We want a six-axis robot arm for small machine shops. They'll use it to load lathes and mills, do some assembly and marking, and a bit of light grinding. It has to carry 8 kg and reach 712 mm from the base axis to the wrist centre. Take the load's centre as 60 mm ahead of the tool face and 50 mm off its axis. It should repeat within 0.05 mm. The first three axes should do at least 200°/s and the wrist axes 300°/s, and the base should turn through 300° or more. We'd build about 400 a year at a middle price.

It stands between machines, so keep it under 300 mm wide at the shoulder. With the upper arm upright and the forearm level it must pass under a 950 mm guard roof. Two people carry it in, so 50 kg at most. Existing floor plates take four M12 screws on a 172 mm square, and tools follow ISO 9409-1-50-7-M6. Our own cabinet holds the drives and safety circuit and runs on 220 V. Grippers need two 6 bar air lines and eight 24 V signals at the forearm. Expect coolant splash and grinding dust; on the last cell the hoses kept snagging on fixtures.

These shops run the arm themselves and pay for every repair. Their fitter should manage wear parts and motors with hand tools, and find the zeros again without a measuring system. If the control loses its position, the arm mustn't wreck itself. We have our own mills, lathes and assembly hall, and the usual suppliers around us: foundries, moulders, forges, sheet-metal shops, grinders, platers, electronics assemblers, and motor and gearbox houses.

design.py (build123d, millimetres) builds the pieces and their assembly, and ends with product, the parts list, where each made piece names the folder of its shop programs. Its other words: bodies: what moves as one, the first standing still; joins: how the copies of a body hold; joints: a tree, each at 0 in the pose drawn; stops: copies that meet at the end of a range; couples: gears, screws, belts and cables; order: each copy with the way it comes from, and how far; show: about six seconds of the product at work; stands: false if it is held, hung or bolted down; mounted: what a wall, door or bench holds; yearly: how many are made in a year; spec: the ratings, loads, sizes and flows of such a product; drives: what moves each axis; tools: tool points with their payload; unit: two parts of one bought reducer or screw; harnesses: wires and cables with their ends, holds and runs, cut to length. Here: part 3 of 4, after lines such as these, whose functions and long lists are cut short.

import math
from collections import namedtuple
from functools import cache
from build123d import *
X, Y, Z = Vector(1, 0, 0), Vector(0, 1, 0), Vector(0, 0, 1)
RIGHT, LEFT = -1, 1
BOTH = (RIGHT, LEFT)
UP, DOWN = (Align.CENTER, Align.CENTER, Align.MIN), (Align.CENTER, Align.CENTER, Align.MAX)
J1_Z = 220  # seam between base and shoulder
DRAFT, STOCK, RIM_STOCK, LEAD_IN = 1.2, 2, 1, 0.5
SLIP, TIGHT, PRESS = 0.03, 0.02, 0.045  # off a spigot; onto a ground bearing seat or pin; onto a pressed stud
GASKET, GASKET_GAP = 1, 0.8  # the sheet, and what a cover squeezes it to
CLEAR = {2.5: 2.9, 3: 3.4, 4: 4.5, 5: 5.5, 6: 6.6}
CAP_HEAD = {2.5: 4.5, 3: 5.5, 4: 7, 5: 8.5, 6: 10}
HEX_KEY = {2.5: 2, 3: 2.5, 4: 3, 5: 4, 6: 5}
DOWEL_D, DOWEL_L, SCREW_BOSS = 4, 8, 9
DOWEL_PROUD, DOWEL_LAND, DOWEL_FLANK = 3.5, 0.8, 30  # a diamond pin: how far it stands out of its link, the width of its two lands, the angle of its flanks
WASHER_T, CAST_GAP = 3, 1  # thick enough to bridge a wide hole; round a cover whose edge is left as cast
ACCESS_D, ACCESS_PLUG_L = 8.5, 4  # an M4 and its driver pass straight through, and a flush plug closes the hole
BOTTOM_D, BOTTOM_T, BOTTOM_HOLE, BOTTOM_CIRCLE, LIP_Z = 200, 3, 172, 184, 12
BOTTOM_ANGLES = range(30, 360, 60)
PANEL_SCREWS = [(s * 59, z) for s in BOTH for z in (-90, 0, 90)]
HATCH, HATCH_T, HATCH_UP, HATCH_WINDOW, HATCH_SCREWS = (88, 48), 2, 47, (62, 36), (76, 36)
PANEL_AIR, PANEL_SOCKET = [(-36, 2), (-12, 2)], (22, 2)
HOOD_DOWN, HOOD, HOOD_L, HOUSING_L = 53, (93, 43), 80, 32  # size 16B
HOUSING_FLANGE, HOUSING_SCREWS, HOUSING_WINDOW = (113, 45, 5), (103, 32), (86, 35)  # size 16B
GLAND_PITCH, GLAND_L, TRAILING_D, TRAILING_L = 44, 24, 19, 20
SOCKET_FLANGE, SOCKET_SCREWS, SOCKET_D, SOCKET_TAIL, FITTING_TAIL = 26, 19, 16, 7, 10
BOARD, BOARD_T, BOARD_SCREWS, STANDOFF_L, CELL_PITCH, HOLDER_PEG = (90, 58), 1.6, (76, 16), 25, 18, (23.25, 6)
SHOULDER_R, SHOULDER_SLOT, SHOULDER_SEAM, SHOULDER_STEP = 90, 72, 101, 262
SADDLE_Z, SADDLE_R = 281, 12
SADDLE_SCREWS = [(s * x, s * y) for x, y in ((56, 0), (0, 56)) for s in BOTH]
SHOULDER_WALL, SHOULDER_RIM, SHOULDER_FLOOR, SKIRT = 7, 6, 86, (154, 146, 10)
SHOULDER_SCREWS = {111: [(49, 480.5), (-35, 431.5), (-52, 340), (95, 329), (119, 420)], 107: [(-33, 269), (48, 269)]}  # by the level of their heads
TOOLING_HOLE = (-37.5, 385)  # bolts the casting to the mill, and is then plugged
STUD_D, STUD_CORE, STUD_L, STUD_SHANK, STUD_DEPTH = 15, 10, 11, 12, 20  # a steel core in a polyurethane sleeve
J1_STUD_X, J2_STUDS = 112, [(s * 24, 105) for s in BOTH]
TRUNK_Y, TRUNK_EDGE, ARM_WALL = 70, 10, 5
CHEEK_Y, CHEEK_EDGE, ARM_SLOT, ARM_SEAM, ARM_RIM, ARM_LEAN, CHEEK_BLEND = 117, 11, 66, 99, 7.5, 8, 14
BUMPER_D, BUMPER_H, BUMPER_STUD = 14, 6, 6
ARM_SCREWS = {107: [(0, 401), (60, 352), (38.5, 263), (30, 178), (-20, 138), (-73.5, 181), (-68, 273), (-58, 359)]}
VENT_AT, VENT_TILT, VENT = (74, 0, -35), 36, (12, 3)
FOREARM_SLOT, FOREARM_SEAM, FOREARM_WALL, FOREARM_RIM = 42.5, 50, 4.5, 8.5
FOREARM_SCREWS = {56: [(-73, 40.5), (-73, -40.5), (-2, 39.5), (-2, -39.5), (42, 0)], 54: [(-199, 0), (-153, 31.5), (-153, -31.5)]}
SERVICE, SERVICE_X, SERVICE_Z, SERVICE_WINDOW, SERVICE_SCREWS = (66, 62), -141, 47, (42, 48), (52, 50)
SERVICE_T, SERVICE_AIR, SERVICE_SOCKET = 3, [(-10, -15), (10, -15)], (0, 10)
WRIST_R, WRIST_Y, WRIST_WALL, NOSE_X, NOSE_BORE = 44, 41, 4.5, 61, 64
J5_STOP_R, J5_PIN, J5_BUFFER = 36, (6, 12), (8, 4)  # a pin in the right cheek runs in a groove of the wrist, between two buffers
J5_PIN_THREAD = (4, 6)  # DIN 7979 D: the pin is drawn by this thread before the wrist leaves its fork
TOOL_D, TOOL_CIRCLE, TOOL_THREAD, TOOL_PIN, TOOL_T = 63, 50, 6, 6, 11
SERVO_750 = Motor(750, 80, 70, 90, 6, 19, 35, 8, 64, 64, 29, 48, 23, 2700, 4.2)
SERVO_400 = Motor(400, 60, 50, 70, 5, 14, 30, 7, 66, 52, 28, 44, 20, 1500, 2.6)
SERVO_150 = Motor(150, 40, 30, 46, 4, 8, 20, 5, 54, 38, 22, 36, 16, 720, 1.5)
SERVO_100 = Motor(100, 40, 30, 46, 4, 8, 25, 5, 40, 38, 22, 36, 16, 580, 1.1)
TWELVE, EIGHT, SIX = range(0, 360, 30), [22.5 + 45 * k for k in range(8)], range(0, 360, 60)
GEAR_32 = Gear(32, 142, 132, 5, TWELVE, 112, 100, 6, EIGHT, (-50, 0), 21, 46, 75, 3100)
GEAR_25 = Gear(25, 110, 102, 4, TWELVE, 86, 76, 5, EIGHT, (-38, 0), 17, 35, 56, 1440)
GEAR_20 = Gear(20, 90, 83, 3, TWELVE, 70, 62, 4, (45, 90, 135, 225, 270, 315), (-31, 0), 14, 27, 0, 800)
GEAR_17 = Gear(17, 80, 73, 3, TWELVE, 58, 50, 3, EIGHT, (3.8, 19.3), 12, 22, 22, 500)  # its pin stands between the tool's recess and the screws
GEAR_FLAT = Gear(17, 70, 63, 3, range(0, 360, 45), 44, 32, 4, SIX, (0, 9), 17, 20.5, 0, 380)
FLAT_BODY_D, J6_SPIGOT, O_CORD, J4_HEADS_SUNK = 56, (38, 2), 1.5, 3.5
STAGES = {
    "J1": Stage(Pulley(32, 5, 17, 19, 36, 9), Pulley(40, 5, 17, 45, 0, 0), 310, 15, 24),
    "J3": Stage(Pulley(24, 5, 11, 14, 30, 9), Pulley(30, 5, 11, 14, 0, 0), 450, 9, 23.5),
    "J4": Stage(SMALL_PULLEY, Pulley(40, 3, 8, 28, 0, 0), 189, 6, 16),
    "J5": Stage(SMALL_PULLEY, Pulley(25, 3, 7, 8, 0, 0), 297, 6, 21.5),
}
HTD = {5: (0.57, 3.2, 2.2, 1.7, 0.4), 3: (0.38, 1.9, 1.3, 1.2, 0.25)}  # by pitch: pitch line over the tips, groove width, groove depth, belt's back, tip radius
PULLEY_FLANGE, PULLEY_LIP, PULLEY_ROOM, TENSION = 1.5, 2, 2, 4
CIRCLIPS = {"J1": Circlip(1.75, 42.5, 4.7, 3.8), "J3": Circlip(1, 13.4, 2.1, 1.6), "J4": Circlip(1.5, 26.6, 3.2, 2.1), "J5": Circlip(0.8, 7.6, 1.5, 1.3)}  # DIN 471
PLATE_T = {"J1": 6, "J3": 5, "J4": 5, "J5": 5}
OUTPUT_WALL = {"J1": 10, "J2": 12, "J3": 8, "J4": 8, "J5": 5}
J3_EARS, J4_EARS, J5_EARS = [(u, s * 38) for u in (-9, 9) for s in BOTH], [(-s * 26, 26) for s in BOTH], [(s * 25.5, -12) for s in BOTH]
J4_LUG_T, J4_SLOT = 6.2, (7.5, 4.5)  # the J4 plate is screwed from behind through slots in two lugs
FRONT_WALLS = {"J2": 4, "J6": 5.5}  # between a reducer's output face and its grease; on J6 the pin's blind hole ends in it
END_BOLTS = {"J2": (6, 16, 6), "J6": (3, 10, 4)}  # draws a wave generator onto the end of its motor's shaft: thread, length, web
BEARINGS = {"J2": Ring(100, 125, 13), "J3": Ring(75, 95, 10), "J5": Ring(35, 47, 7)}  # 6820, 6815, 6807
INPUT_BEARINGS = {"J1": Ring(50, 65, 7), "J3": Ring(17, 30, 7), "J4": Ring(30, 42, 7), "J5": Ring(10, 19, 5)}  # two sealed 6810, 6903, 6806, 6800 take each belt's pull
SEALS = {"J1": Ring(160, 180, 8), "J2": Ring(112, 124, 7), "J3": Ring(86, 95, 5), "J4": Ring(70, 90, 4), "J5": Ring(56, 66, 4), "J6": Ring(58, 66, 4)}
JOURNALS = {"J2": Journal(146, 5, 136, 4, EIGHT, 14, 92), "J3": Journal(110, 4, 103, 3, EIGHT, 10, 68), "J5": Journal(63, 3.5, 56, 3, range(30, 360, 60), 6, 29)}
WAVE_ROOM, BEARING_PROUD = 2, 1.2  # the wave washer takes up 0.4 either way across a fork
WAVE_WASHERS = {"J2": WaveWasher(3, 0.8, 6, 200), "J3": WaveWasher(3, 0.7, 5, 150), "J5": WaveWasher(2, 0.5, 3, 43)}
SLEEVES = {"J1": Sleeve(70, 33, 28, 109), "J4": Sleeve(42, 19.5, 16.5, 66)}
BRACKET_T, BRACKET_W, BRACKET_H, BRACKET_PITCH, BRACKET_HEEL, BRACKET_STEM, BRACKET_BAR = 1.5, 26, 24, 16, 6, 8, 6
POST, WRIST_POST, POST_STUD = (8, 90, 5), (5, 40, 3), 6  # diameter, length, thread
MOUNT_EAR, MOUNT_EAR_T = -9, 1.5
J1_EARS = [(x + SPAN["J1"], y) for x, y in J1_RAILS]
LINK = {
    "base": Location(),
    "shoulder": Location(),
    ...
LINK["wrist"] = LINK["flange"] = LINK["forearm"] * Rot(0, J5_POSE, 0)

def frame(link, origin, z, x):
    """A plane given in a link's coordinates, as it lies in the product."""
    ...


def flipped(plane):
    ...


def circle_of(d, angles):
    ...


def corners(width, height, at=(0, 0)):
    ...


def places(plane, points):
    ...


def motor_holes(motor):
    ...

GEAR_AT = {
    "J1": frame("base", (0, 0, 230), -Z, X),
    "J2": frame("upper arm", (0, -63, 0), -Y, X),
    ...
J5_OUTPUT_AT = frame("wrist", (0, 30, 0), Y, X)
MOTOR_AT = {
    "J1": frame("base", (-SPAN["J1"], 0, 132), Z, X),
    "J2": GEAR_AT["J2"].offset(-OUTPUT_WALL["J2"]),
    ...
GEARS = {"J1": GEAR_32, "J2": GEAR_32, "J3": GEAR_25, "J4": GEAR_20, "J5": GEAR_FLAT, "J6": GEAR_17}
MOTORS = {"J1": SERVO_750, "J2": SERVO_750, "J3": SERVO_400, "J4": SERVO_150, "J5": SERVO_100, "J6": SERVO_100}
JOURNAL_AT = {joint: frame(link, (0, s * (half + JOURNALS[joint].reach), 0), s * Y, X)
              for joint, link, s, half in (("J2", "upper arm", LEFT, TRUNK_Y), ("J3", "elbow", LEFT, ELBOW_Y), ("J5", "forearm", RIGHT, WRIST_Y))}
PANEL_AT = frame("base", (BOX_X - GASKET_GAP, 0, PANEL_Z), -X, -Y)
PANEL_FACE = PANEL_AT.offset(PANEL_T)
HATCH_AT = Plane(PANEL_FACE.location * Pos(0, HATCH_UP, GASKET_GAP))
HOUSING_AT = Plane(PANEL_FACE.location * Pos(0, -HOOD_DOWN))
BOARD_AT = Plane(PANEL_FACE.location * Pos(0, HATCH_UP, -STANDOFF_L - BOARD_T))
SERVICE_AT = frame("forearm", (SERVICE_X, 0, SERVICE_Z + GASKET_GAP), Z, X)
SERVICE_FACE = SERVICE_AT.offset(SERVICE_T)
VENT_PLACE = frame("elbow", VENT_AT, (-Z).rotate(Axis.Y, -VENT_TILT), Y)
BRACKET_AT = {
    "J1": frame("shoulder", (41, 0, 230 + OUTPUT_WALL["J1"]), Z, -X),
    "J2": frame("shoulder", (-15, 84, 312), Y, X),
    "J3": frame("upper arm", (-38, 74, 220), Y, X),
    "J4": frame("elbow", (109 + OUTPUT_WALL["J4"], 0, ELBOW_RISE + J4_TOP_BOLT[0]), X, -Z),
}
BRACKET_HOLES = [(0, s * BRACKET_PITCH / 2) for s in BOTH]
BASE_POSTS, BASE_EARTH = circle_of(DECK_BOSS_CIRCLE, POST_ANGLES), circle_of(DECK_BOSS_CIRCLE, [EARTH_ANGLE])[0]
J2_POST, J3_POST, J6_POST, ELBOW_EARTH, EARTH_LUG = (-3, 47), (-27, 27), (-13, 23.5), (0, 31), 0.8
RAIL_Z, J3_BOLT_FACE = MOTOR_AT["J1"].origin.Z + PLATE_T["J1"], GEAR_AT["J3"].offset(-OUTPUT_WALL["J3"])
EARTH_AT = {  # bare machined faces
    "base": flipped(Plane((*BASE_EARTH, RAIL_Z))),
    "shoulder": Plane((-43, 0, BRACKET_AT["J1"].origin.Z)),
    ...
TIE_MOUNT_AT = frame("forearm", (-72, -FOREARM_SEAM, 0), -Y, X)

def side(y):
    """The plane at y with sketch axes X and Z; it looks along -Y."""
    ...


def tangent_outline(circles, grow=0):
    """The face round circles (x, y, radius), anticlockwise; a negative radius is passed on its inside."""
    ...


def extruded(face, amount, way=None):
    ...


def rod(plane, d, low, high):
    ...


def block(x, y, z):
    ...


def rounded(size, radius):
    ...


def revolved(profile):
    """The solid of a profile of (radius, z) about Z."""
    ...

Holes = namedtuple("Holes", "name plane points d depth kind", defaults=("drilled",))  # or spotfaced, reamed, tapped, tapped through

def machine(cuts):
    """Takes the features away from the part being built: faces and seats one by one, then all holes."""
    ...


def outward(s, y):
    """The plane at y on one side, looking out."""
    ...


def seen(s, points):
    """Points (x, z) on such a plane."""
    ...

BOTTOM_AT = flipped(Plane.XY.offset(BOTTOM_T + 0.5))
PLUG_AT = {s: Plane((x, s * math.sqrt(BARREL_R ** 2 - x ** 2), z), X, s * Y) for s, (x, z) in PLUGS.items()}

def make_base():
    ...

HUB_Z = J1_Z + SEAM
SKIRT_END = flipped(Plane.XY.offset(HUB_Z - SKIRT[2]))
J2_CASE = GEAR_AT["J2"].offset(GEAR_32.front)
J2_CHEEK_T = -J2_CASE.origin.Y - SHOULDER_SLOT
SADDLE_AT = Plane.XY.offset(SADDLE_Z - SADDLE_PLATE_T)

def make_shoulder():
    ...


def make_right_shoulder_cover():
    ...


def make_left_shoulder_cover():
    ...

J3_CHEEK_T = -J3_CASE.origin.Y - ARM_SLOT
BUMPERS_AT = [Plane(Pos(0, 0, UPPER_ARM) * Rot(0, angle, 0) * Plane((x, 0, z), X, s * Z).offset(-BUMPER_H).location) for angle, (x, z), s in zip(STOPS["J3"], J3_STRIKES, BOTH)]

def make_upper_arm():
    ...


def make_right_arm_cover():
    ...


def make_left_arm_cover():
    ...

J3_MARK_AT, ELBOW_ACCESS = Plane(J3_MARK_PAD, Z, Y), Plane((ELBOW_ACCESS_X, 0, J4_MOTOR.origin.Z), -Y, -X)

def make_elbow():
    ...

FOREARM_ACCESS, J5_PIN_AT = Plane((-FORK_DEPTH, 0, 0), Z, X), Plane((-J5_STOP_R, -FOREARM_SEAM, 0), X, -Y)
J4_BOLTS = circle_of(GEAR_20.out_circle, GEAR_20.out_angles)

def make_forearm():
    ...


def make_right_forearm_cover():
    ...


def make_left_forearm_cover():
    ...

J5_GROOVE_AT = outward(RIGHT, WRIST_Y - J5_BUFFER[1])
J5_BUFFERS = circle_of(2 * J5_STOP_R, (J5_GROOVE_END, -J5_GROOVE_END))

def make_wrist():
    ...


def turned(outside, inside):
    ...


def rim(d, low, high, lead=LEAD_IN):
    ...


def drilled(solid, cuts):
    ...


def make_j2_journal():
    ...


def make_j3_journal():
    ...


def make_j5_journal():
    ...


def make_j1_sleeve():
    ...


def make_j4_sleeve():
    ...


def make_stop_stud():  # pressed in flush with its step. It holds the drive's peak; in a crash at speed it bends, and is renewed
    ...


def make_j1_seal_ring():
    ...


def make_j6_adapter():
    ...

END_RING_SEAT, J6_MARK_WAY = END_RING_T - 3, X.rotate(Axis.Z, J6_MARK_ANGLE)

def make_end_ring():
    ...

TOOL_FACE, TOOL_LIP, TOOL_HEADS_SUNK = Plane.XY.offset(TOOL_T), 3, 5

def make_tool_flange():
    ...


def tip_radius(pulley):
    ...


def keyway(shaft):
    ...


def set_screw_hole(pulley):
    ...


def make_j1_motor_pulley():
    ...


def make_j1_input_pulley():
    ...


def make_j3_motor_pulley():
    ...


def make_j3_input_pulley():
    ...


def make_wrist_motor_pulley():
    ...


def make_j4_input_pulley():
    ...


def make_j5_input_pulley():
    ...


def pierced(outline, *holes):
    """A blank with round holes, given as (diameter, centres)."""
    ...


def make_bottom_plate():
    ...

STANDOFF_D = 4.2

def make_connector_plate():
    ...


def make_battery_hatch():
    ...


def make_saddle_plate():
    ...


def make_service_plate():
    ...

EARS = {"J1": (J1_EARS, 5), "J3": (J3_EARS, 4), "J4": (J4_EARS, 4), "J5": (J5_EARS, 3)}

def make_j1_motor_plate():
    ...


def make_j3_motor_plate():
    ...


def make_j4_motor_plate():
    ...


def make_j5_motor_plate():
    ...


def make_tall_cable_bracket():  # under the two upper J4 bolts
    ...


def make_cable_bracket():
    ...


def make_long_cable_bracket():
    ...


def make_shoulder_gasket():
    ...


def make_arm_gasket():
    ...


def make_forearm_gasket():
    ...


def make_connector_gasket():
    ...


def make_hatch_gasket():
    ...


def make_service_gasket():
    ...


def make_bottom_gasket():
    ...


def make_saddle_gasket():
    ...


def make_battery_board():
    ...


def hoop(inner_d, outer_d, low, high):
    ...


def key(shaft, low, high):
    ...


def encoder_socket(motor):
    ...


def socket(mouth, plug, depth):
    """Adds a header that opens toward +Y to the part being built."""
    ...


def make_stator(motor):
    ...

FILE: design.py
def shaft_end_hole(motor):
    d = {19: 6, 14: 5, 8: 3}[motor.shaft]
    return Holes("shaft end", Plane.XY.offset(motor.shaft_l), [(0, 0)], d, 2 * d + 1, "tapped through")


def make_rotor(motor):
    brake = -motor.stator_l - motor.brake_l / 2
    with BuildPart() as part:
        add(turned(rim(motor.shaft - 0.02, encoder_socket(motor).Z - 2, motor.shaft_l), []))
        add(rod(Plane.XY, motor.frame / 2, 6.05 - motor.stator_l, -motor.flange_t - 0.05))
        add(rod(Plane.XY, motor.brake_d - 9, brake - 1.5, brake + 1.5))
        add(rod(Plane.XY, motor.encoder_d - 12, encoder_socket(motor).Z - 1, encoder_socket(motor).Z))
        add(key(motor.shaft, 0.4 * motor.shaft_l, motor.shaft_l - 1))
        machine([shaft_end_hole(motor)])
    return part.part


def make_brake(motor):
    brake = -motor.stator_l - motor.brake_l / 2
    with BuildPart() as part:
        add(hoop(motor.shaft + 0.04, motor.brake_d, -motor.stator_l - motor.brake_l, -motor.stator_l))
        add(rod(Plane.XY, motor.brake_d - 8, brake - 1.7, brake + 1.7), mode=Mode.SUBTRACT)
    return part.part


def make_encoder(motor):
    top = -motor.stator_l - motor.brake_l
    with BuildPart() as part:
        add(turned(rim(motor.encoder_d, top - motor.encoder_l, top), []))
        socket(encoder_socket(motor), (4.4, 10.2), 3.5)
        add(rod(Plane.XY, motor.encoder_d - 8, top - motor.encoder_l + 3, top), mode=Mode.SUBTRACT)
    return part.part


# ================================================================ Bought: strain-wave reducers
BELT_PLANE = {joint: MOTOR_AT[joint].offset(stage.level) for joint, stage in STAGES.items()}
SHAFT_D = {"J2": 30, "J6": 16, **{joint: stage.driven.bore for joint, stage in STAGES.items()}}


def spline_radius(gear):
    return gear.out_circle / 2 - gear.out_screw - 1


def output_holes(gear):
    face = flipped(Plane.XY)
    return [Holes("output bolts", face, circle_of(gear.out_circle, gear.out_angles), gear.out_screw, 2 * gear.out_screw + 1, "tapped through"),
            Holes("dowel", face, [(gear.dowel[0], -gear.dowel[1])], DOWEL_D, DOWEL_L / 2)]


def front_wall(joint):
    return INPUT_BEARINGS[joint].width + 1 if joint in STAGES else FRONT_WALLS[joint]


def input_bearing_levels(joint):
    """Where the two input bearings begin: one in the output, one in the case."""
    return (6, 14.5) if joint == "J5" else (1, GEARS[joint].back - front_wall(joint))


def shaft_hole(joint):
    return INPUT_BEARINGS[joint].d / 2 - 2 if joint in STAGES else SHAFT_D[joint] / 2 + 1.52


def make_input_bearing(joint):  # rings, balls and seals as one
    ring = INPUT_BEARINGS[joint]
    third = (ring.d - ring.bore) / 3
    with BuildPart() as part:
        add(hoop(ring.bore, ring.d, 0, ring.width))
        add([hoop(ring.bore + third, ring.d - third, z, z + 0.4) for z in (0, ring.width - 0.4)], mode=Mode.SUBTRACT)
    return part.part


def make_reducer_output(joint):
    """Circular spline and the inner ring of the crossed-roller bearing; on J5 the flexspline's hub."""
    gear, shaft, wall = GEARS[joint], shaft_hole(joint), front_wall(joint)
    r, spline = (gear.out_d - SLIP) / 2, spline_radius(gear)
    with BuildPart() as part:
        if joint == "J5":
            add(revolved([(0, 0), (r - LEAD_IN, 0), (r, LEAD_IN), (r, 5), (r + 2, 7), (r, 9), (r, 17), (r - 0.8, 17), (r - 0.8, 11), (shaft, 11), (shaft, 5), (0, 5)]))
        else:
            race = (gear.front + gear.back - 4) / 2
            add(revolved([(shaft, 0), (r - LEAD_IN, 0), (r, LEAD_IN), (r, race - 2), (r - 2, race), (r, race + 2), (r, gear.back - 4.2), (spline, gear.back - 4.2), (spline, wall), (shaft, wall)]))
        if joint in STAGES:
            add(rod(Plane.XY.offset(input_bearing_levels(joint)[0]), INPUT_BEARINGS[joint].d, 0, INPUT_BEARINGS[joint].width), mode=Mode.SUBTRACT)
        if gear.o_ring:
            add(hoop(gear.o_ring - 0.5, gear.o_ring + 2 * O_CORD + 0.7, 0, 0.8 * O_CORD), mode=Mode.SUBTRACT)
        machine(output_holes(gear))
    return part.part


def make_reducer_case(joint):
    """Flexspline and the outer ring of the crossed-roller bearing; on J5 the circular spline."""
    gear, shaft, lip = GEARS[joint], shaft_hole(joint), front_wall(joint) + 1
    r, inner, spline = (gear.case_d - SLIP) / 2, gear.out_d / 2 + 0.01, spline_radius(gear) - 0.1
    with BuildPart() as part:
        if joint == "J5":
            body = (FLAT_BODY_D - SLIP) / 2
            add(revolved([(inner, 3.5), (body - LEAD_IN, 3.5), (body, 4), (body, gear.front), (r, gear.front), (r, gear.back), (inner, gear.back), (inner, gear.back - 1),
                          (shaft, gear.back - 1), (shaft, 17.5), (inner, 17.5), (inner, 9), (inner + 2, 7), (inner, 5)]))
        else:
            race = (gear.front + gear.back - 4) / 2
            add(revolved([(inner, gear.front), *rim(2 * r, gear.front, gear.back), (shaft, gear.back), (shaft, gear.back - 4), (spline - 0.8, gear.back - 4), (spline - 0.8, lip), (spline, lip),
                          (spline, gear.back - 4), (inner, gear.back - 4), (inner, race + 2), (inner - 2, race), (inner, race - 2)]))
        if joint in STAGES:
            ring, seat = INPUT_BEARINGS[joint], input_bearing_levels(joint)[1]
            add(hoop(2 * shaft, ring.d + 4, seat, gear.back - 0.5 * (joint == "J5")))
            add(rod(Plane.XY, ring.d, seat, seat + ring.width), mode=Mode.SUBTRACT)
        points = circle_of(gear.case_circle, gear.case_angles)
        machine([Holes("case screws", Plane.XY.offset(gear.back), points, CLEAR[gear.case_screw], gear.back - gear.front)])
        if joint == "J4":
            machine([Holes("screw heads", flipped(Plane.XY.offset(gear.front)), points, CAP_HEAD[3] + 0.3, J4_HEADS_SUNK)])
        if joint == "J6":
            add(hoop(2 * shaft, J6_SPIGOT[0] - SLIP, gear.back, gear.back + J6_SPIGOT[1]))
    return part.part


def pulley_seat(joint):
    """Where the input pulley begins and ends on the reducer's axis."""
    middle, pulley = GEAR_AT[joint].to_local_coords(BELT_PLANE[joint].origin).Z, STAGES[joint].driven
    facing = GEAR_AT[joint].z_dir.dot(MOTOR_AT[joint].z_dir) < 0
    return middle - pulley.width / 2 - PULLEY_FLANGE * facing, middle + pulley.width / 2 + PULLEY_FLANGE * (not facing)


def make_wave_generator(joint):
    gear, shaft = GEARS[joint], SHAFT_D[joint]
    cam, low, high = (gear.out_d - 1.8, 12, 17) if joint == "J5" else (2 * spline_radius(gear) - 2, front_wall(joint) + 1, front_wall(joint) + 1 + round(0.45 * gear.size))
    with BuildPart() as part:
        add(rod(Plane.XY, cam, low, high))
        if joint in STAGES:
            start, end = pulley_seat(joint)
            ring, (first, second) = INPUT_BEARINGS[joint], input_bearing_levels(joint)
            if joint == "J5":  # its cam is dished round the bearing
                add(rod(Plane.XY, ring.d + 6, second - 0.5, high), mode=Mode.SUBTRACT)
            add([rod(Plane.XY, ring.bore - SLIP, first, start), rod(Plane.XY, ring.bore + 3, first + ring.width + 0.05, second - 0.05)])
            clip = CIRCLIPS[joint]
            add(turned(rim(shaft - SLIP, start - 1, end + clip.t + 0.1 + clip.collar), []))
            add(hoop(clip.groove_d, shaft, end, end + clip.t + 0.1), mode=Mode.SUBTRACT)
            add(key(shaft, start + 1, end - 1))
        else:
            motor = MOTORS[joint]
            key_w, key_to = keyway(motor.shaft)
            add(rod(Plane.XY, shaft + 3, 1, gear.back - 0.5))
            (bolt, _, web), end = END_BOLTS[joint], Plane(GEAR_AT[joint].location.inverse() * MOTOR_AT[joint].offset(motor.shaft_l).location)
            add([rod(end, motor.shaft, -motor.shaft_l, 0), end * block((0, key_to), (-key_w / 2, key_w / 2), (-motor.shaft_l, 0)),
                 rod(end, CLEAR[bolt], 0, web), rod(end, CAP_HEAD[bolt] + 1, web, gear.back)], mode=Mode.SUBTRACT)
        if joint in SLEEVES:
            Cylinder(SLEEVES[joint].d / 2 + 1, 200, mode=Mode.SUBTRACT)
    return part.part


def make_belt(joint):  # its teeth are left off
    stage = STAGES[joint]
    to = BELT_PLANE[joint].to_local_coords(GEAR_AT[joint].origin)
    wheels = [(0, 0, tip_radius(stage.driver)), (to.X, to.Y, tip_radius(stage.driven))]
    with BuildPart() as part:
        with BuildSketch():
            add(tangent_outline(wheels, HTD[stage.driver.pitch][3]))
            add(tangent_outline(wheels, 0.02), mode=Mode.SUBTRACT)
        extrude(amount=stage.belt_w / 2, both=True)
    return part.part


# ================================================================ Bought: bearings, seals, fasteners
def make_bearing_ring(joint, outer):
    ring = BEARINGS[joint]
    pitch, ball = (ring.bore + ring.d) / 4, (ring.d - ring.bore) / 7
    with BuildPart() as part:
        add(hoop(2 * pitch + ball, ring.d, 0, ring.width) if outer else hoop(ring.bore, 2 * pitch - ball, 0, ring.width))
        with Locations((0, 0, ring.width / 2)):
            Torus(pitch, ball + 0.02 * (not outer), mode=Mode.ADD if outer else Mode.SUBTRACT)
        if outer:
            add([hoop(2 * pitch - ball + 0.06, 2 * pitch + 2 * ball, z, z + 0.6) for z in (0.4, ring.width - 1)])
    return part.part


def make_wave_washer(joint):  # free it is twice as high as its room; drawn a little into the bearing
    washer, d = WAVE_WASHERS[joint], BEARINGS[joint].d - 0.4
    rise, count = WAVE_ROOM + 0.2 - washer.t, 4 * washer.waves
    edges = [Edge.make_spline([(x, y, rise * (0, 0.5, 1, 0.5)[k % 4]) for k, (x, y) in enumerate(circle_of(across, [360 * k / count for k in range(count)]))], periodic=True)
             for across in (d - 2 * washer.width, d)]
    return Solid.extrude(Face.make_surface_from_curves(*edges), washer.t * Z)

def make_circlip(joint):  # its lugs are left off
    clip = CIRCLIPS[joint]
    with BuildPart() as part:
        add(hoop(clip.groove_d, clip.groove_d + 2 * clip.width, 0, clip.t))
        add(block((-clip.groove_d, 0), (-clip.width / 2, clip.width / 2), (0, clip.t)), mode=Mode.SUBTRACT)
    return part.part


def make_washer():
    return hoop(4.3, 8, 0, WASHER_T)


def make_lip_seal(joint):  # as fitted: free, its rubber case is 0.3 larger and its lip 1 smaller
    r, outer, w = SEALS[joint].bore / 2, SEALS[joint].d / 2 + 0.02, SEALS[joint].width
    return revolved([(r + 0.8, 0), (outer, 0), (outer, w), (outer - 1.2, w), (outer - 1.2, 1.2), (r + 1.8, 1.2), (r + 1, w - 0.5), (r, w - 0.5), (r, w - 1.5)])


def make_o_ring(gear):
    with BuildPart() as part:
        Torus((gear.o_ring + O_CORD) / 2, O_CORD / 2)
    return part.part


def hexagon(across, low, high):
    with BuildPart() as part:
        with BuildSketch(Plane.XY.offset(low)):
            RegularPolygon(across / 2, 6, major_radius=False)
        extrude(amount=high - low)
    return part.part


@cache
def make_screw(name):
    kind, size = name.split(" screw M")
    d, length = map(int, size.split("x"))
    r, shank = d / 2, [(0, -length), (0.38 * d, -length), (d / 2, 0.12 * d - length)]
    head, top, across = {
        "Cap": ([(r, 0), (CAP_HEAD[d] / 2, 0), (CAP_HEAD[d] / 2, 0.9 * d), (0.45 * CAP_HEAD[d], d)], d, HEX_KEY[d]),
        "Button": ([(r, 0), (0.95 * d, 0), (0.95 * d, 0.08 * d), (0.86 * d, 0.22 * d), (0.42 * d, 0.55 * d)], 0.55 * d, HEX_KEY[d] - 0.5),
        "Countersunk": ([(r, -0.62 * d), (1.12 * d, 0)], 0, HEX_KEY[d] - 0.5),
        "Set": ([(r, 0)], 0, d / 2),
    }[kind]
    with BuildPart() as part:
        add(revolved([*shank, *head, (0, top)]))
        add(hexagon(across, top - 0.4 * d, top), mode=Mode.SUBTRACT)
    return part.part


def make_dowel():
    """A diamond pin. Its head bears along Y and is relieved along X, toward the joint's axis, so that it clocks a link and leaves the centring to the pilot."""
    shank, head, step, slope = DOWEL_D + TIGHT, DOWEL_D - SLIP, DOWEL_L / 2, math.tan(math.radians(DOWEL_FLANK))
    tip = (math.sqrt(head ** 2 - DOWEL_LAND ** 2) + DOWEL_LAND / slope) / 2
    with BuildPart() as part:
        add(turned([*rim(shank, 0, step)[:2], (shank / 2, step), (head / 2, step), *rim(head, step, DOWEL_L)[2:]], []))
        with BuildSketch(Plane.XY.offset(step)):
            Circle(DOWEL_D)
            Polygon((tip * slope, 0), (0, tip), (-tip * slope, 0), (0, -tip), align=None, mode=Mode.SUBTRACT)
        extrude(amount=DOWEL_L - step, mode=Mode.SUBTRACT)
    return part.part


STOP_PIN_HOLES = [Holes("pulling thread", flipped(Plane.XY), [(0, 0)], *J5_PIN_THREAD, "tapped")]


def make_stop_pin():
    return drilled(turned(rim(J5_PIN[0], 0, J5_PIN[1]), []), STOP_PIN_HOLES)


def make_stud_buffer():
    return turned(rim(STUD_D, 0, STUD_L), [(STUD_CORE / 2, z) for z in (0, STUD_L)])


def make_j3_bumper():
    with BuildPart() as part:
        add(turned(rim(BUMPER_D, 0, BUMPER_H), []))
        Cylinder(2, BUMPER_STUD, align=DOWN)
    return part.part


def make_j5_buffer():
    return turned(rim(J5_BUFFER[0], 0, J5_BUFFER[1]), [])


def make_access_plug():  # its sealing ribs are left off
    return turned(rim(ACCESS_D + 0.04, -ACCESS_PLUG_L, 0), [])


def round_post(d, length, thread):  # smooth where the harness lies on it
    with BuildPart() as part:
        add([hexagon(d, 0, d), turned(rim(d - 0.2, 0, length), [])])
        Cylinder(thread / 2, POST_STUD, align=DOWN)
    return part.part


def make_cable_post():
    return round_post(*POST)


def make_wrist_post():
    return round_post(*WRIST_POST)


def make_tie_mount():
    with BuildPart() as part:
        Box(10, 10, 3.6, align=UP)
        add([block((-2, 2), (-5, 5), (0.8, 2.4)), *(block((-5, 5), (s * 2, s * 5), (0.8, 4)) for s in BOTH)], mode=Mode.SUBTRACT)
        add(block((MOUNT_EAR - 4, -5), (-5, 5), (0, MOUNT_EAR_T)))
        with Locations((MOUNT_EAR, 0)):
            Hole(CLEAR[3] / 2)
    return part.part


def make_vent_plug():
    with BuildPart() as part:
        add(turned(rim(VENT[0], 0, VENT[1]), []))
        Cylinder(3, 6, align=DOWN)
    return part.part


# ================================================================ Bought: connectors and battery
LEVER_PIVOT = (32, 20)
INSERT_Z = 6  # back of the contacts, above the plate


def make_connector_housing():
    with BuildPart() as part:
        extrude(pierced(rounded(HOUSING_FLANGE[:2], 4), (CLEAR[4], corners(*HOUSING_SCREWS))), HOUSING_FLANGE[2], dir=Z)
        extrude(rounded((HOOD[0], HOOD[1] - 2), 4), HOUSING_L, dir=Z)
        extrude(rounded(HOUSING_WINDOW, 2), HOUSING_L, dir=Z, mode=Mode.SUBTRACT)
        with Locations(*[(s * LEVER_PIVOT[0], 0, LEVER_PIVOT[1]) for s in BOTH]):
            Cylinder(2.5, HOOD[1] + 10, rotation=(90, 0, 0))
            Box(6, HOUSING_WINDOW[1], 6, mode=Mode.SUBTRACT)
    return part.part


def make_connector_insert():
    return extruded(Plane.XY.offset(INSERT_Z) * rounded(HOUSING_WINDOW, 2), HOUSING_L - INSERT_Z, Z)


def make_connector_lever():
    """A stirrup round one end of the hood, drawn about its pivot."""  # it swings clear of the flange screws and latches on the hood; drawn shut
    reach, half = HOOD[0] / 2 - LEVER_PIVOT[0], HOOD[1] / 2 + 0.2
    with BuildPart() as part:
        with BuildSketch(Plane.XZ):
            add(tangent_outline([(0, 0, 6), (reach + 4, 7, 4), (reach + 8, 22, 2.5), (-4, 22, 5)]))
            Circle(2.5, mode=Mode.SUBTRACT)
        extrude(amount=half + 6, both=True)
        fillet(part.faces().filter_by(Axis.Y).edges().filter_by(lambda e: Vector(e.center().X, e.center().Z).length > 4), 2)
        add(block((-20, reach + 2), (-half, half), (-10, 40)), mode=Mode.SUBTRACT)
    return part.part


def make_connector_hood():
    with BuildPart() as part:
        extrude(rounded(HOOD, 4), HOOD_L, dir=Z)
        fillet(part.faces().sort_by(Axis.Z)[-1].edges(), 2)
        extrude(rounded([v - 6 for v in HOOD], 2), HOOD_L - 8, dir=Z, mode=Mode.SUBTRACT)
        with Locations(*[(s * GLAND_PITCH / 2, 0, HOOD_L) for s in BOTH]):
            Hole(12.5, 10)
    return part.part


def make_gland():
    with BuildPart() as part:
        add([hexagon(30, 0, 4), hexagon(28, 10, GLAND_L - 5)])
        add(revolved([(0, -7), (12.5, -7), (12.5, 0), (13.5, 0), (13.5, GLAND_L - 3), (11.5, GLAND_L), (0, GLAND_L)]))
        Cylinder(TRAILING_D / 2, 80, mode=Mode.SUBTRACT)
    return part.part


def make_trailing_cable():  # cut off behind its gland; its cores and the insert in the hood are left off
    return turned(rim(TRAILING_D, -15, GLAND_L + TRAILING_L), [])


def make_air_fitting():
    with BuildPart() as part:
        add([hexagon(14, 0, 4), rod(Plane.XY, 10, -FITTING_TAIL, 0), rod(Plane.XY, 11, 4, 9)])
        Cylinder(2.05, 60, mode=Mode.SUBTRACT)
    return part.part


def make_fitting_nut():  # ISO 4035 M10x1
    with BuildPart() as part:
        add(hexagon(16, 0, 5))
        Cylinder(5, 20, mode=Mode.SUBTRACT)
    return part.part


def make_release_collar():
    return revolved([(2.05, 9), (4, 9), (4, 10.5), (6, 10.5), (6, 13), (2.05, 13)])


def make_signal_socket():
    """With its screw cap on."""
    with BuildPart() as part:
        extrude(pierced(rounded((SOCKET_FLANGE, SOCKET_FLANGE), 3), (CLEAR[3], corners(SOCKET_SCREWS, SOCKET_SCREWS))), 2, dir=Z)
        add([rod(Plane.XY, SOCKET_D, -SOCKET_TAIL, 6), turned(rim(19, 4.5, 12), [])])
    return part.part


def make_standoff():  # self-clinching; the head that sinks into the plate is left off
    return hoop(3, STANDOFF_D, 0, STANDOFF_L)


CELL_D, CELL_L, CELL_Z = 14.3, 50.3, 9  # IEC AA


def make_cell():
    return revolved([(0, 0), *rim(CELL_D, 0, CELL_L - 1.2), (2.55, CELL_L - 1.2), (2.55, CELL_L), (0, CELL_L)])


def make_pull_ribbon():  # lies under its cell and lifts it out; its tab is folded behind the hatch
    r, t, tab = CELL_D / 2, 0.3, STANDOFF_L - CELL_Z - 1
    with BuildPart() as part:
        with BuildSketch(Plane((0, 0, CELL_Z), Y, X)):
            Circle(r + t)
            Circle(r, mode=Mode.SUBTRACT)
            Rectangle(2 * CELL_D, CELL_D, align=(Align.CENTER, Align.MIN), mode=Mode.SUBTRACT)
            Polygon((r, 0), (r + t, 0), (r + t, tab), (-r, tab), (-r, tab - t), (r, tab - t), align=None)
        extrude(amount=5, both=True)
    return part.part


def make_cell_holder():
    with BuildPart() as part:
        Box(CELL_L + 6, CELL_D + 2.4, CELL_Z + 3, align=UP)
        with Locations((0, 0, CELL_Z)):
            Cylinder(CELL_D / 2, CELL_L, rotation=(0, 90, 0), mode=Mode.SUBTRACT)
        add(make_pull_ribbon(), mode=Mode.SUBTRACT)
    return part.part


# ================================================================ Screws, by what they hold
# All are class 10.9 and set with threadlocker, which also seals the holes that are tapped through; the earth screws go in dry, on toothed lugs.
# On a gasket an M4 takes 1 N m and an M3 0.5 N m, which squeezes it by a fifth.
def case_points(joint):
    return circle_of(GEARS[joint].case_circle, GEARS[joint].case_angles)


def output_bolts(joint, at):
    gear = GEARS[joint]
    return places(flipped(at.offset(-OUTPUT_WALL[joint])), circle_of(gear.out_circle, gear.out_angles))


def motor_screws(joint):
    motor = MOTORS[joint]
    return [p * Rot(180, 0, 0) for p in places(MOTOR_AT[joint].offset(-motor.flange_t), motor_holes(motor))]


def journal_screws(joint):
    journal = JOURNALS[joint]
    return places(JOURNAL_AT[joint].offset(journal.flange_t), circle_of(journal.circle, journal.angles))


def motor_pulley_at(joint):
    return BELT_PLANE[joint].offset(-STAGES[joint].driver.width / 2).location


def input_pulley_at(joint):
    level = BELT_PLANE[joint].offset(STAGES[joint].driven.width / 2)
    gear = GEAR_AT[joint]
    return Plane(gear.offset(gear.to_local_coords(level.origin).Z).origin, gear.x_dir, -level.z_dir).location


def set_screw_at(joint, length):
    pulley = STAGES[joint].driver
    return [motor_pulley_at(joint) * set_screw_hole(pulley).plane.offset(length - (pulley.hub_d - pulley.bore) / 2 - 0.01).location]


def cover_screws(link, s, level, points):
    return [LINK[link] * p for p in places(outward(s, level), seen(s, points))]


END_RING_AT, TOOL_AT = flipped(GEAR_AT["J6"].offset(GEAR_17.front)), flipped(GEAR_AT["J6"])
J4_WASHERS = [p * Rot(180, 0, 0) for p in places(MOTOR_AT["J4"].offset(-J4_LUG_T), J4_EARS)]
SIDES = {RIGHT: "Right", LEFT: "Left"}
COVERS = [("shoulder", "shoulder", SHOULDER_SEAM, SHOULDER_SCREWS, ("M4x16", "M4x12")), ("arm", "upper arm", ARM_SEAM, ARM_SCREWS, ("M4x16",)),
          ("forearm", "forearm", FOREARM_SEAM, FOREARM_SCREWS, ("M3x12", "M3x10"))]
SCREWS = {
    "J1 case": ("Cap screw M5x35", places(flipped(GEAR_AT["J1"].offset(GEAR_32.front)), case_points("J1"))),
    "J2 case": ("Cap screw M5x35", places(GEAR_AT["J2"].offset(GEAR_32.back), case_points("J2"))),
    "J3 case": ("Cap screw M4x25", places(GEAR_AT["J3"].offset(GEAR_25.back), case_points("J3"))),
    "J4 case": ("Cap screw M3x16", places(flipped(GEAR_AT["J4"].offset(GEAR_20.front + J4_HEADS_SUNK)), case_points("J4"))),
    "J5 case": ("Button screw M3x8", places(GEAR_AT["J5"].offset(GEAR_FLAT.back), case_points("J5"))),
    "J6 case": ("Cap screw M3x30", places(END_RING_AT.offset(END_RING_SEAT), case_points("J6"))),
    "J1 output": ("Cap screw M6x20", output_bolts("J1", GEAR_AT["J1"])),
    "J2 output": ("Cap screw M6x20", output_bolts("J2", GEAR_AT["J2"])),
    "J3 output": ("Cap screw M5x16", output_bolts("J3", GEAR_AT["J3"])),
    "J4 output": ("Cap screw M4x16", [p * Pos(Z=BRACKET_T * (k in (0, 5))) for k, p in enumerate(output_bolts("J4", GEAR_AT["J4"]))]),
    "J5 output": ("Cap screw M4x12", output_bolts("J5", J5_OUTPUT_AT)),
    "J6 output": ("Cap screw M3x12", places(TOOL_AT.offset(TOOL_T - TOOL_HEADS_SUNK), circle_of(GEAR_17.out_circle, EIGHT))),
    **{f"{joint} motor": (f"Cap screw {size}", motor_screws(joint)) for joint, size in zip(MOTORS, ("M6x14", "M6x16", "M5x12", "M4x10", "M4x10", "M4x12"))},
    **{f"{joint} motor plate": (f"Cap screw {size}", places(MOTOR_AT[joint].offset(PLATE_T[joint]), EARS[joint][0])) for joint, size in (("J3", "M4x12"), ("J5", "M3x10"))},
    "J4 motor plate": ("Cap screw M4x14", [p * Pos(Z=WASHER_T) for p in J4_WASHERS]),
    "J1 motor plate": ("Cap screw M5x16", places(flipped(MOTOR_AT["J1"]), J1_EARS)),
    **{f"{joint} pulley": (f"Set screw M{d}x{length}", set_screw_at(joint, length)) for joint, d, length in (("J1", 4, 8), ("J3", 4, 8), ("J4", 3, 6), ("J5", 3, 6))},
    **{f"{joint} journal": (size, journal_screws(joint)) for joint, size in zip(JOURNALS, ("Cap screw M4x12", "Cap screw M3x10", "Button screw M3x8"))},
    **{f"{joint} bracket": (f"Button screw M4x{length}", places(at.offset(BRACKET_T), BRACKET_HOLES)) for (joint, at), length in zip(BRACKET_AT.items(), (8, 6, 6))},
    **{f"{SIDES[s]} {name} cover {k}": (f"Cap screw {size}", cover_screws(link, s, level, points))
       for name, link, _, levels, sizes in COVERS for s in BOTH for k, (size, (level, points)) in enumerate(zip(sizes, levels.items()))},
    **{f"{joint} shaft end": (f"Cap screw M{d}x{length}", [MOTOR_AT[joint].offset(MOTORS[joint].shaft_l + web).location]) for joint, (d, length, web) in END_BOLTS.items()},
    **{f"{link} earth": ("Button screw M4x8", [at.offset(EARTH_LUG).location]) for link, at in EARTH_AT.items()},
    "tie mount": ("Button screw M3x6", places(TIE_MOUNT_AT.offset(MOUNT_EAR_T), [(MOUNT_EAR, 0)])),
    "bottom plate": ("Countersunk screw M4x10", places(flipped(Plane.XY.offset(0.62)), circle_of(BOTTOM_CIRCLE, BOTTOM_ANGLES))),
    "connector plate": ("Cap screw M4x12", places(PANEL_FACE, PANEL_SCREWS)),
    "housing": ("Cap screw M4x10", places(HOUSING_AT.offset(HOUSING_FLANGE[2]), corners(*HOUSING_SCREWS))),
    "hatch": ("Cap screw M3x6", places(HATCH_AT.offset(HATCH_T), corners(*HATCH_SCREWS))),
    "board": ("Button screw M3x6", places(flipped(BOARD_AT), corners(*BOARD_SCREWS))),
    "base socket": ("Button screw M3x6", places(PANEL_FACE.offset(2), corners(SOCKET_SCREWS, SOCKET_SCREWS, PANEL_SOCKET))),
    "forearm socket": ("Button screw M3x5", places(SERVICE_FACE.offset(2), corners(SOCKET_SCREWS, SOCKET_SCREWS, SERVICE_SOCKET))),
    "service plate": ("Button screw M3x8", places(SERVICE_FACE, corners(*SERVICE_SCREWS))),
    "saddle plate": ("Button screw M3x8", places(Plane.XY.offset(SADDLE_Z), SADDLE_SCREWS)),
    **{f"{SIDES[s]} cheek plug": ("Set screw M6x6", cover_screws("shoulder", s, SHOULDER_FLOOR, [TOOLING_HOLE])) for s in BOTH},
    **{f"{SIDES[s]} plug": ("Set screw M6x6", [PLUG_AT[s].location]) for s in BOTH},
}


def screwed(size):
    """All copies of one size of screw."""
    return [place * make_screw(size) for name, group in SCREWS.values() if name == size for place in group]


def screws(what):
    """The names of the copies in one group."""
    size, group = SCREWS[what]
    before = sum(len(SCREWS[other][1]) for other in list(SCREWS)[:list(SCREWS).index(what)] if SCREWS[other][0] == size)
    return [f"{size}-{before + k + 1}" for k in range(len(group))]


def bearing_at(joint, deeper=0):
    return JOURNAL_AT[joint].offset(BEARING_PROUD - JOURNALS[joint].reach - BEARINGS[joint].width - deeper).location


def circlip_at(joint):
    return GEAR_AT[joint].offset(pulley_seat(joint)[1]).location


def dowel_at(joint):
    x, y = GEARS[joint].dowel
    return OUTPUT_AT[joint].location * Plane((x, y, DOWEL_PROUD - DOWEL_L), (x, y, 0), Z).location


def gaskets_at(link, seam):
    return [LINK[link] * side(s * (seam + GASKET_GAP / 2) + GASKET / 2).location for s in BOTH]


SEAL_AT = {
    "J1": flipped(Plane.XY.offset(J1_Z)),
    "J2": J2_CASE.offset(0.5 - J2_CHEEK_T),
    "J3": GEAR_AT["J3"].offset(GEAR_25.front + 0.5 - J3_CHEEK_T),
    "J4": GEAR_AT["J4"].offset(GEAR_20.front - SEALS["J4"].width),
    "J5": flipped(frame("wrist", (0, WRIST_Y, 0), Y, X)),
    "J6": flipped(END_RING_AT.offset(SEALS["J6"].width)),
}
OUTPUT_AT = {**GEAR_AT, "J5": J5_OUTPUT_AT}
FITTINGS = places(PANEL_FACE, PANEL_AIR) + places(SERVICE_FACE, SERVICE_AIR)
FITTING_NUTS = [p * Rot(180, 0, 0) for p in places(PANEL_AT, PANEL_AIR) + places(SERVICE_AT, SERVICE_AIR)]
GLANDS = places(HOUSING_AT.offset(HOUSING_L + HOOD_L), [(s * GLAND_PITCH / 2, 0) for s in BOTH])
HOLDERS = places(BOARD_AT.offset(BOARD_T), [(0, s * CELL_PITCH / 2) for s in BOTH])
SOCKETS = places(PANEL_FACE, [PANEL_SOCKET]) + places(SERVICE_FACE, [SERVICE_SOCKET])
POSTS = places(flipped(Plane.XY.offset(RAIL_Z)), BASE_POSTS[::-1]) + [face.location * Pos(*at) * Rot(180, 0, 0) for face, at in ((MOTOR_AT["J2"], J2_POST), (J3_BOLT_FACE, J3_POST))]
STUDS = places(flipped(Plane.XY.offset(HUB_Z)), [(J1_STUD_X, 0)]) + [LINK["upper arm"] * p for p in places(side(-TRUNK_Y), J2_STUDS)]
ACCESS_PLUGS = [LINK["elbow"] * p for p in places(ELBOW_ACCESS, J4_EARS)] + [LINK["forearm"] * p for p in places(FOREARM_ACCESS, J4_BOLTS)]


if __name__ == "__main__":
    standoff, holder, cell, lever, gland, trailing = make_standoff(), make_cell_holder(), make_cell(), make_connector_lever(), make_gland(), make_trailing_cable()
    fitting, collar, signal, stud, dowel = make_air_fitting(), make_release_collar(), make_signal_socket(), make_stop_stud(), make_dowel()
    shoulder_gasket, arm_gasket, forearm_gasket = make_shoulder_gasket(), make_arm_gasket(), make_forearm_gasket()
    wrist_pulley, bracket, post = make_wrist_motor_pulley(), make_cable_bracket(), make_cable_post()
    nut, washer, ribbon, access_plug = make_fitting_nut(), make_washer(), make_pull_ribbon(), make_access_plug()
    stud_buffer, bumper, wrist_buffer = make_stud_buffer(), make_j3_bumper(), make_j5_buffer()
    assembly = Compound(children=[
        Location() * make_base(),  # Base-1
        BOTTOM_AT.offset(-(GASKET + GASKET_GAP) / 2).location * make_bottom_gasket(),  # Bottom gasket-1
        BOTTOM_AT.location * make_bottom_plate(),  # Bottom plate-1
        PANEL_AT.offset(-(GASKET + GASKET_GAP) / 2).location * make_connector_gasket(),  # Connector gasket-1
        PANEL_AT.location * make_connector_plate(),  # Connector plate-1
        HATCH_AT.offset(-(GASKET + GASKET_GAP) / 2).location * make_hatch_gasket(),  # Hatch gasket-1
        HATCH_AT.location * make_battery_hatch(),  # Battery hatch-1
        *[p * Rot(180, 0, 0) * standoff for p in places(PANEL_FACE, corners(*BOARD_SCREWS, (0, HATCH_UP)))],  # Standoff
        BOARD_AT.location * make_battery_board(),  # Battery board-1
        *[p * holder for p in HOLDERS],  # Cell holder
        *[p * ribbon for p in HOLDERS],  # Pull ribbon
        *[p * Pos(CELL_L / 2, 0, CELL_Z) * Rot(0, -90, 0) * cell for p in HOLDERS],  # Lithium cell
        HOUSING_AT.location * make_connector_housing(),  # Connector housing-1
        HOUSING_AT.location * make_connector_insert(),  # Connector insert-1
        *[HOUSING_AT.location * Rot(0, 0, turn) * Pos(LEVER_PIVOT[0], 0, LEVER_PIVOT[1]) * lever for turn in (0, 180)],  # Connector lever
        HOUSING_AT.offset(HOUSING_L).location * make_connector_hood(),  # Connector hood-1
        *[p * gland for p in GLANDS],  # Cable gland
        *[p * trailing for p in GLANDS],  # Trailing cable
        *[p * fitting for p in FITTINGS],  # Air fitting
        *[p * nut for p in FITTING_NUTS],  # Fitting nut
        *[p * collar for p in FITTINGS[:2]],  # Blue release collar
        *[p * collar for p in FITTINGS[2:]],  # Grey release collar
        *[p * signal for p in SOCKETS],  # Signal socket
        Location() * make_shoulder(),  # Shoulder-1
        SKIRT_END.offset(-SKIRT[2]).location * make_j1_seal_ring(),  # J1 seal ring-1
        SADDLE_AT.offset(-(GASKET + GASKET_GAP) / 2).location * make_saddle_gasket(),  # Saddle gasket-1
        SADDLE_AT.location * make_saddle_plate(),  # Saddle plate-1
        LINK["upper arm"] * make_upper_arm(),  # Upper arm-1
        *[p * stud for p in STUDS],  # Stop stud
        *[p * stud_buffer for p in STUDS],  # Stud buffer
        *[LINK["upper arm"] * at.location * bumper for at in BUMPERS_AT],  # J3 bumper
        LINK["elbow"] * make_elbow(),  # Elbow-1
        VENT_PLACE.location * make_vent_plug(),  # Vent plug-1
        LINK["forearm"] * make_forearm(),  # Forearm-1
        *[p * access_plug for p in ACCESS_PLUGS],  # Access plug
        LINK["forearm"] * flipped(J5_PIN_AT).location * make_stop_pin(),  # Stop pin-1
        SERVICE_AT.offset(-(GASKET + GASKET_GAP) / 2).location * make_service_gasket(),  # Service gasket-1
        SERVICE_AT.location * make_service_plate(),  # Service plate-1
        LINK["wrist"] * make_wrist(),  # Wrist-1
        *[LINK["wrist"] * p * wrist_buffer for p in places(J5_GROOVE_AT, J5_BUFFERS)],  # J5 buffer
        MOTOR_AT["J6"].location * make_j6_adapter(),  # J6 adapter-1
        END_RING_AT.location * make_end_ring(),  # End ring-1
        TOOL_AT.location * make_tool_flange(),  # Tool flange-1
        LINK["shoulder"] * make_right_shoulder_cover(),  # Right shoulder cover-1
        LINK["shoulder"] * make_left_shoulder_cover(),  # Left shoulder cover-1
        *[p * shoulder_gasket for p in gaskets_at("shoulder", SHOULDER_SEAM)],  # Shoulder gasket
        LINK["upper arm"] * make_right_arm_cover(),  # Right arm cover-1
        LINK["upper arm"] * make_left_arm_cover(),  # Left arm cover-1
        *[p * arm_gasket for p in gaskets_at("upper arm", ARM_SEAM)],  # Arm gasket
        LINK["forearm"] * make_right_forearm_cover(),  # Right forearm cover-1
        LINK["forearm"] * make_left_forearm_cover(),  # Left forearm cover-1
        *[p * forearm_gasket for p in gaskets_at("forearm", FOREARM_SEAM)],  # Forearm gasket
        *[MOTOR_AT[joint].location * make_stator(SERVO_750) for joint in ("J1", "J2")],  # Servo 750 W stator
        *[MOTOR_AT[joint].location * make_rotor(SERVO_750) for joint in ("J1", "J2")],  # Servo 750 W rotor
        *[MOTOR_AT[joint].location * make_brake(SERVO_750) for joint in ("J1", "J2")],  # Servo 750 W brake
        *[MOTOR_AT[joint].location * make_encoder(SERVO_750) for joint in ("J1", "J2")],  # Servo 750 W encoder
        MOTOR_AT["J3"].location * make_stator(SERVO_400),  # Servo 400 W stator-1
        MOTOR_AT["J3"].location * make_rotor(SERVO_400),  # Servo 400 W rotor-1
        MOTOR_AT["J3"].location * make_brake(SERVO_400),  # Servo 400 W brake-1
        MOTOR_AT["J3"].location * make_encoder(SERVO_400),  # Servo 400 W encoder-1
        MOTOR_AT["J4"].location * make_stator(SERVO_150),  # Servo 150 W stator-1
        MOTOR_AT["J4"].location * make_rotor(SERVO_150),  # Servo 150 W rotor-1
        MOTOR_AT["J4"].location * make_brake(SERVO_150),  # Servo 150 W brake-1
        MOTOR_AT["J4"].location * make_encoder(SERVO_150),  # Servo 150 W encoder-1
        *[MOTOR_AT[joint].location * make_stator(SERVO_100) for joint in ("J5", "J6")],  # Servo 100 W stator
        *[MOTOR_AT[joint].location * make_rotor(SERVO_100) for joint in ("J5", "J6")],  # Servo 100 W rotor
        *[MOTOR_AT[joint].location * make_brake(SERVO_100) for joint in ("J5", "J6")],  # Servo 100 W brake
        *[MOTOR_AT[joint].location * make_encoder(SERVO_100) for joint in ("J5", "J6")],  # Servo 100 W encoder
        GEAR_AT["J1"].location * make_reducer_case("J1"),  # J1 reducer case-1
        OUTPUT_AT["J1"].location * make_reducer_output("J1"),  # J1 reducer output-1
        GEAR_AT["J1"].location * make_wave_generator("J1"),  # J1 wave generator-1
        *[GEAR_AT["J1"].offset(z).location * make_input_bearing("J1") for z in input_bearing_levels("J1")],  # J1 input bearing
        SEAL_AT["J1"].location * make_lip_seal("J1"),  # J1 lip seal-1
        MOTOR_AT["J1"].location * make_j1_motor_plate(),  # J1 motor plate-1
        motor_pulley_at("J1") * make_j1_motor_pulley(),  # J1 motor pulley-1
        input_pulley_at("J1") * make_j1_input_pulley(),  # J1 input pulley-1
        circlip_at("J1") * make_circlip("J1"),  # J1 circlip-1
        BELT_PLANE["J1"].location * make_belt("J1"),  # J1 belt-1
        GEAR_AT["J1"].location * make_j1_sleeve(),  # J1 sleeve-1
        GEAR_AT["J1"].offset(0.4 * O_CORD).location * make_o_ring(GEARS["J1"]),  # O-ring 75-1
        GEAR_AT["J2"].location * make_reducer_case("J2"),  # J2 reducer case-1
        OUTPUT_AT["J2"].location * make_reducer_output("J2"),  # J2 reducer output-1
        GEAR_AT["J2"].location * make_wave_generator("J2"),  # J2 wave generator-1
        SEAL_AT["J2"].location * make_lip_seal("J2"),  # J2 lip seal-1
        JOURNAL_AT["J2"].location * make_j2_journal(),  # J2 journal-1
        bearing_at("J2") * make_bearing_ring("J2", outer=False),  # J2 bearing inner ring-1
        bearing_at("J2") * make_bearing_ring("J2", outer=True),  # J2 bearing outer ring-1
        bearing_at("J2", WAVE_ROOM) * make_wave_washer("J2"),  # J2 wave washer-1
        GEAR_AT["J2"].offset(0.4 * O_CORD).location * make_o_ring(GEARS["J2"]),  # O-ring 75-2
        GEAR_AT["J3"].location * make_reducer_case("J3"),  # J3 reducer case-1
        OUTPUT_AT["J3"].location * make_reducer_output("J3"),  # J3 reducer output-1
        GEAR_AT["J3"].location * make_wave_generator("J3"),  # J3 wave generator-1

        *[GEAR_AT["J3"].offset(z).location * make_input_bearing("J3") for z in input_bearing_levels("J3")],  # J3 input bearing
        SEAL_AT["J3"].location * make_lip_seal("J3"),  # J3 lip seal-1
        MOTOR_AT["J3"].location * make_j3_motor_plate(),  # J3 motor plate-1
        motor_pulley_at("J3") * make_j3_motor_pulley(),  # J3 motor pulley-1
        input_pulley_at("J3") * make_j3_input_pulley(),  # J3 input pulley-1
        circlip_at("J3") * make_circlip("J3"),  # J3 circlip-1
        BELT_PLANE["J3"].location * make_belt("J3"),  # J3 belt-1
        JOURNAL_AT["J3"].location * make_j3_journal(),  # J3 journal-1
        bearing_at("J3") * make_bearing_ring("J3", outer=False),  # J3 bearing inner ring-1
        bearing_at("J3") * make_bearing_ring("J3", outer=True),  # J3 bearing outer ring-1
        bearing_at("J3", WAVE_ROOM) * make_wave_washer("J3"),  # J3 wave washer-1
        GEAR_AT["J3"].offset(0.4 * O_CORD).location * make_o_ring(GEARS["J3"]),  # O-ring 56-1
        GEAR_AT["J4"].location * make_reducer_case("J4"),  # J4 reducer case-1
        OUTPUT_AT["J4"].location * make_reducer_output("J4"),  # J4 reducer output-1
        GEAR_AT["J4"].location * make_wave_generator("J4"),  # J4 wave generator-1
        *[GEAR_AT["J4"].offset(z).location * make_input_bearing("J4") for z in input_bearing_levels("J4")],  # J4 input bearing
        SEAL_AT["J4"].location * make_lip_seal("J4"),  # J4 lip seal-1
        MOTOR_AT["J4"].location * make_j4_motor_plate(),  # J4 motor plate-1
        *[p * washer for p in J4_WASHERS],  # Washer
        motor_pulley_at("J4") * wrist_pulley,  # Wrist motor pulley-1
        input_pulley_at("J4") * make_j4_input_pulley(),  # J4 input pulley-1
        circlip_at("J4") * make_circlip("J4"),  # J4 circlip-1
        BELT_PLANE["J4"].location * make_belt("J4"),  # J4 belt-1
        GEAR_AT["J4"].location * make_j4_sleeve(),  # J4 sleeve-1
        GEAR_AT["J5"].location * make_reducer_case("J5"),  # J5 reducer case-1
        OUTPUT_AT["J5"].location * make_reducer_output("J5"),  # J5 reducer output-1
        GEAR_AT["J5"].location * make_wave_generator("J5"),  # J5 wave generator-1
        *[GEAR_AT["J5"].offset(z).location * make_input_bearing("J5") for z in input_bearing_levels("J5")],  # J5 input bearing
        SEAL_AT["J5"].location * make_lip_seal("J5"),  # J5 lip seal-1
        MOTOR_AT["J5"].location * make_j5_motor_plate(),  # J5 motor plate-1
        motor_pulley_at("J5") * wrist_pulley,  # Wrist motor pulley-2
        input_pulley_at("J5") * make_j5_input_pulley(),  # J5 input pulley-1
        circlip_at("J5") * make_circlip("J5"),  # J5 circlip-1
        BELT_PLANE["J5"].location * make_belt("J5"),  # J5 belt-1
        JOURNAL_AT["J5"].location * make_j5_journal(),  # J5 journal-1
        bearing_at("J5") * make_bearing_ring("J5", outer=False),  # J5 bearing inner ring-1
        bearing_at("J5") * make_bearing_ring("J5", outer=True),  # J5 bearing outer ring-1
        bearing_at("J5", WAVE_ROOM) * make_wave_washer("J5"),  # J5 wave washer-1
        GEAR_AT["J6"].location * make_reducer_case("J6"),  # J6 reducer case-1
        OUTPUT_AT["J6"].location * make_reducer_output("J6"),  # J6 reducer output-1
        GEAR_AT["J6"].location * make_wave_generator("J6"),  # J6 wave generator-1
        SEAL_AT["J6"].location * make_lip_seal("J6"),  # J6 lip seal-1
        GEAR_AT["J6"].offset(0.4 * O_CORD).location * make_o_ring(GEARS["J6"]),  # O-ring 22-1
        *[dowel_at(joint) * dowel for joint in GEARS],  # Dowel
        BRACKET_AT["J1"].location * make_long_cable_bracket(),  # Long cable bracket-1
        *[BRACKET_AT[joint].location * bracket for joint in ("J2", "J3")],  # Cable bracket
        BRACKET_AT["J4"].location * make_tall_cable_bracket(),  # Tall cable bracket-1
        *[p * post for p in POSTS],  # Cable post
        MOTOR_AT["J6"].location * Pos(*J6_POST) * Rot(180, 0, 0) * make_wrist_post(),  # Wrist post-1
        TIE_MOUNT_AT.location * make_tie_mount(),  # Tie mount-1
        *screwed("Cap screw M3x6"),  # Cap screw M3x6
        *screwed("Cap screw M3x10"),  # Cap screw M3x10
        *screwed("Cap screw M3x12"),  # Cap screw M3x12
        *screwed("Cap screw M3x16"),  # Cap screw M3x16
        *screwed("Cap screw M3x30"),  # Cap screw M3x30
        *screwed("Cap screw M4x10"),  # Cap screw M4x10
        *screwed("Cap screw M4x12"),  # Cap screw M4x12
        *screwed("Cap screw M4x14"),  # Cap screw M4x14
        *screwed("Cap screw M4x16"),  # Cap screw M4x16
        *screwed("Cap screw M4x25"),  # Cap screw M4x25
        *screwed("Cap screw M5x12"),  # Cap screw M5x12
        *screwed("Cap screw M5x16"),  # Cap screw M5x16
        *screwed("Cap screw M5x35"),  # Cap screw M5x35
        *screwed("Cap screw M6x14"),  # Cap screw M6x14
        *screwed("Cap screw M6x16"),  # Cap screw M6x16
        *screwed("Cap screw M6x20"),  # Cap screw M6x20
        *screwed("Button screw M3x5"),  # Button screw M3x5
        *screwed("Button screw M3x6"),  # Button screw M3x6
        *screwed("Button screw M3x8"),  # Button screw M3x8
        *screwed("Button screw M4x6"),  # Button screw M4x6
        *screwed("Button screw M4x8"),  # Button screw M4x8
        *screwed("Countersunk screw M4x10"),  # Countersunk screw M4x10
        *screwed("Set screw M3x6"),  # Set screw M3x6
        *screwed("Set screw M4x8"),  # Set screw M4x8
        *screwed("Set screw M6x6"),  # Set screw M6x6
    ])


# ================================================================ Pieces
BLUE, CAST, PLATE = "#1c68c8 paint", "aluminium A356", "aluminium 5052-H32"
JOINTS = list(GEARS)
LINKS = ["base", "shoulder", "upper arm", "elbow", "forearm", "wrist", "flange"]
CARRIER = dict(zip(JOINTS, LINKS))  # the link that each joint stands on
MOVED = dict(zip(JOINTS, LINKS[1:]))
MOTOR_ON = {**CARRIER, "J2": "upper arm"}
RATIO = {"J1": 80, "J2": 120, "J3": 80, "J4": 50, "J5": 100, "J6": 50}  # of the reducers; overall 101.25, 120, 101.25, 81.6, 100 and 51
# The least of what motor, belt and reducer give: the J4 peak is that of its belt, the J2 speed that of its reducer, the J5 torques those of a flat size 17.
RATED = {"J1": (153, 395, 300), "J2": (178, 459, 240), "J3": (82, 178, 300), "J4": (28, 50, 375), "J5": (16, 37, 360), "J6": (12, 34, 600)}  # N m, peak N m, degrees a second


def made(material, finish, *names):
    return {name: {"folder": name.lower().replace(" ", "_"), "material": material, "finish": finish} for name in names}


def bought(name, material, finish, grams, **more):
    return {"bought": name, "material": material, "finish": finish, "grams": grams, **more}


def stud_thread(d, pitch, length):
    return [{"male": True, "d": d, "pitch": pitch, "from": [0, 0, 0], "to": [0, 0, -length]}]


def servo(joint, part):
    return f"Servo {MOTORS[joint].watts} W {part}-{2 if joint in ('J2', 'J6') else 1}"


def reducer_name(joint):
    drive = f"{'hollow' if joint in SLEEVES else 'solid'} input shaft on two sealed ball bearings" if joint in STAGES else "keyed bore with end bolt"
    return f"{'flat ' * (joint == 'J5')}strain wave reducer size {GEARS[joint].size}, {RATIO[joint]}:1, crossed-roller output bearing, {drive}"
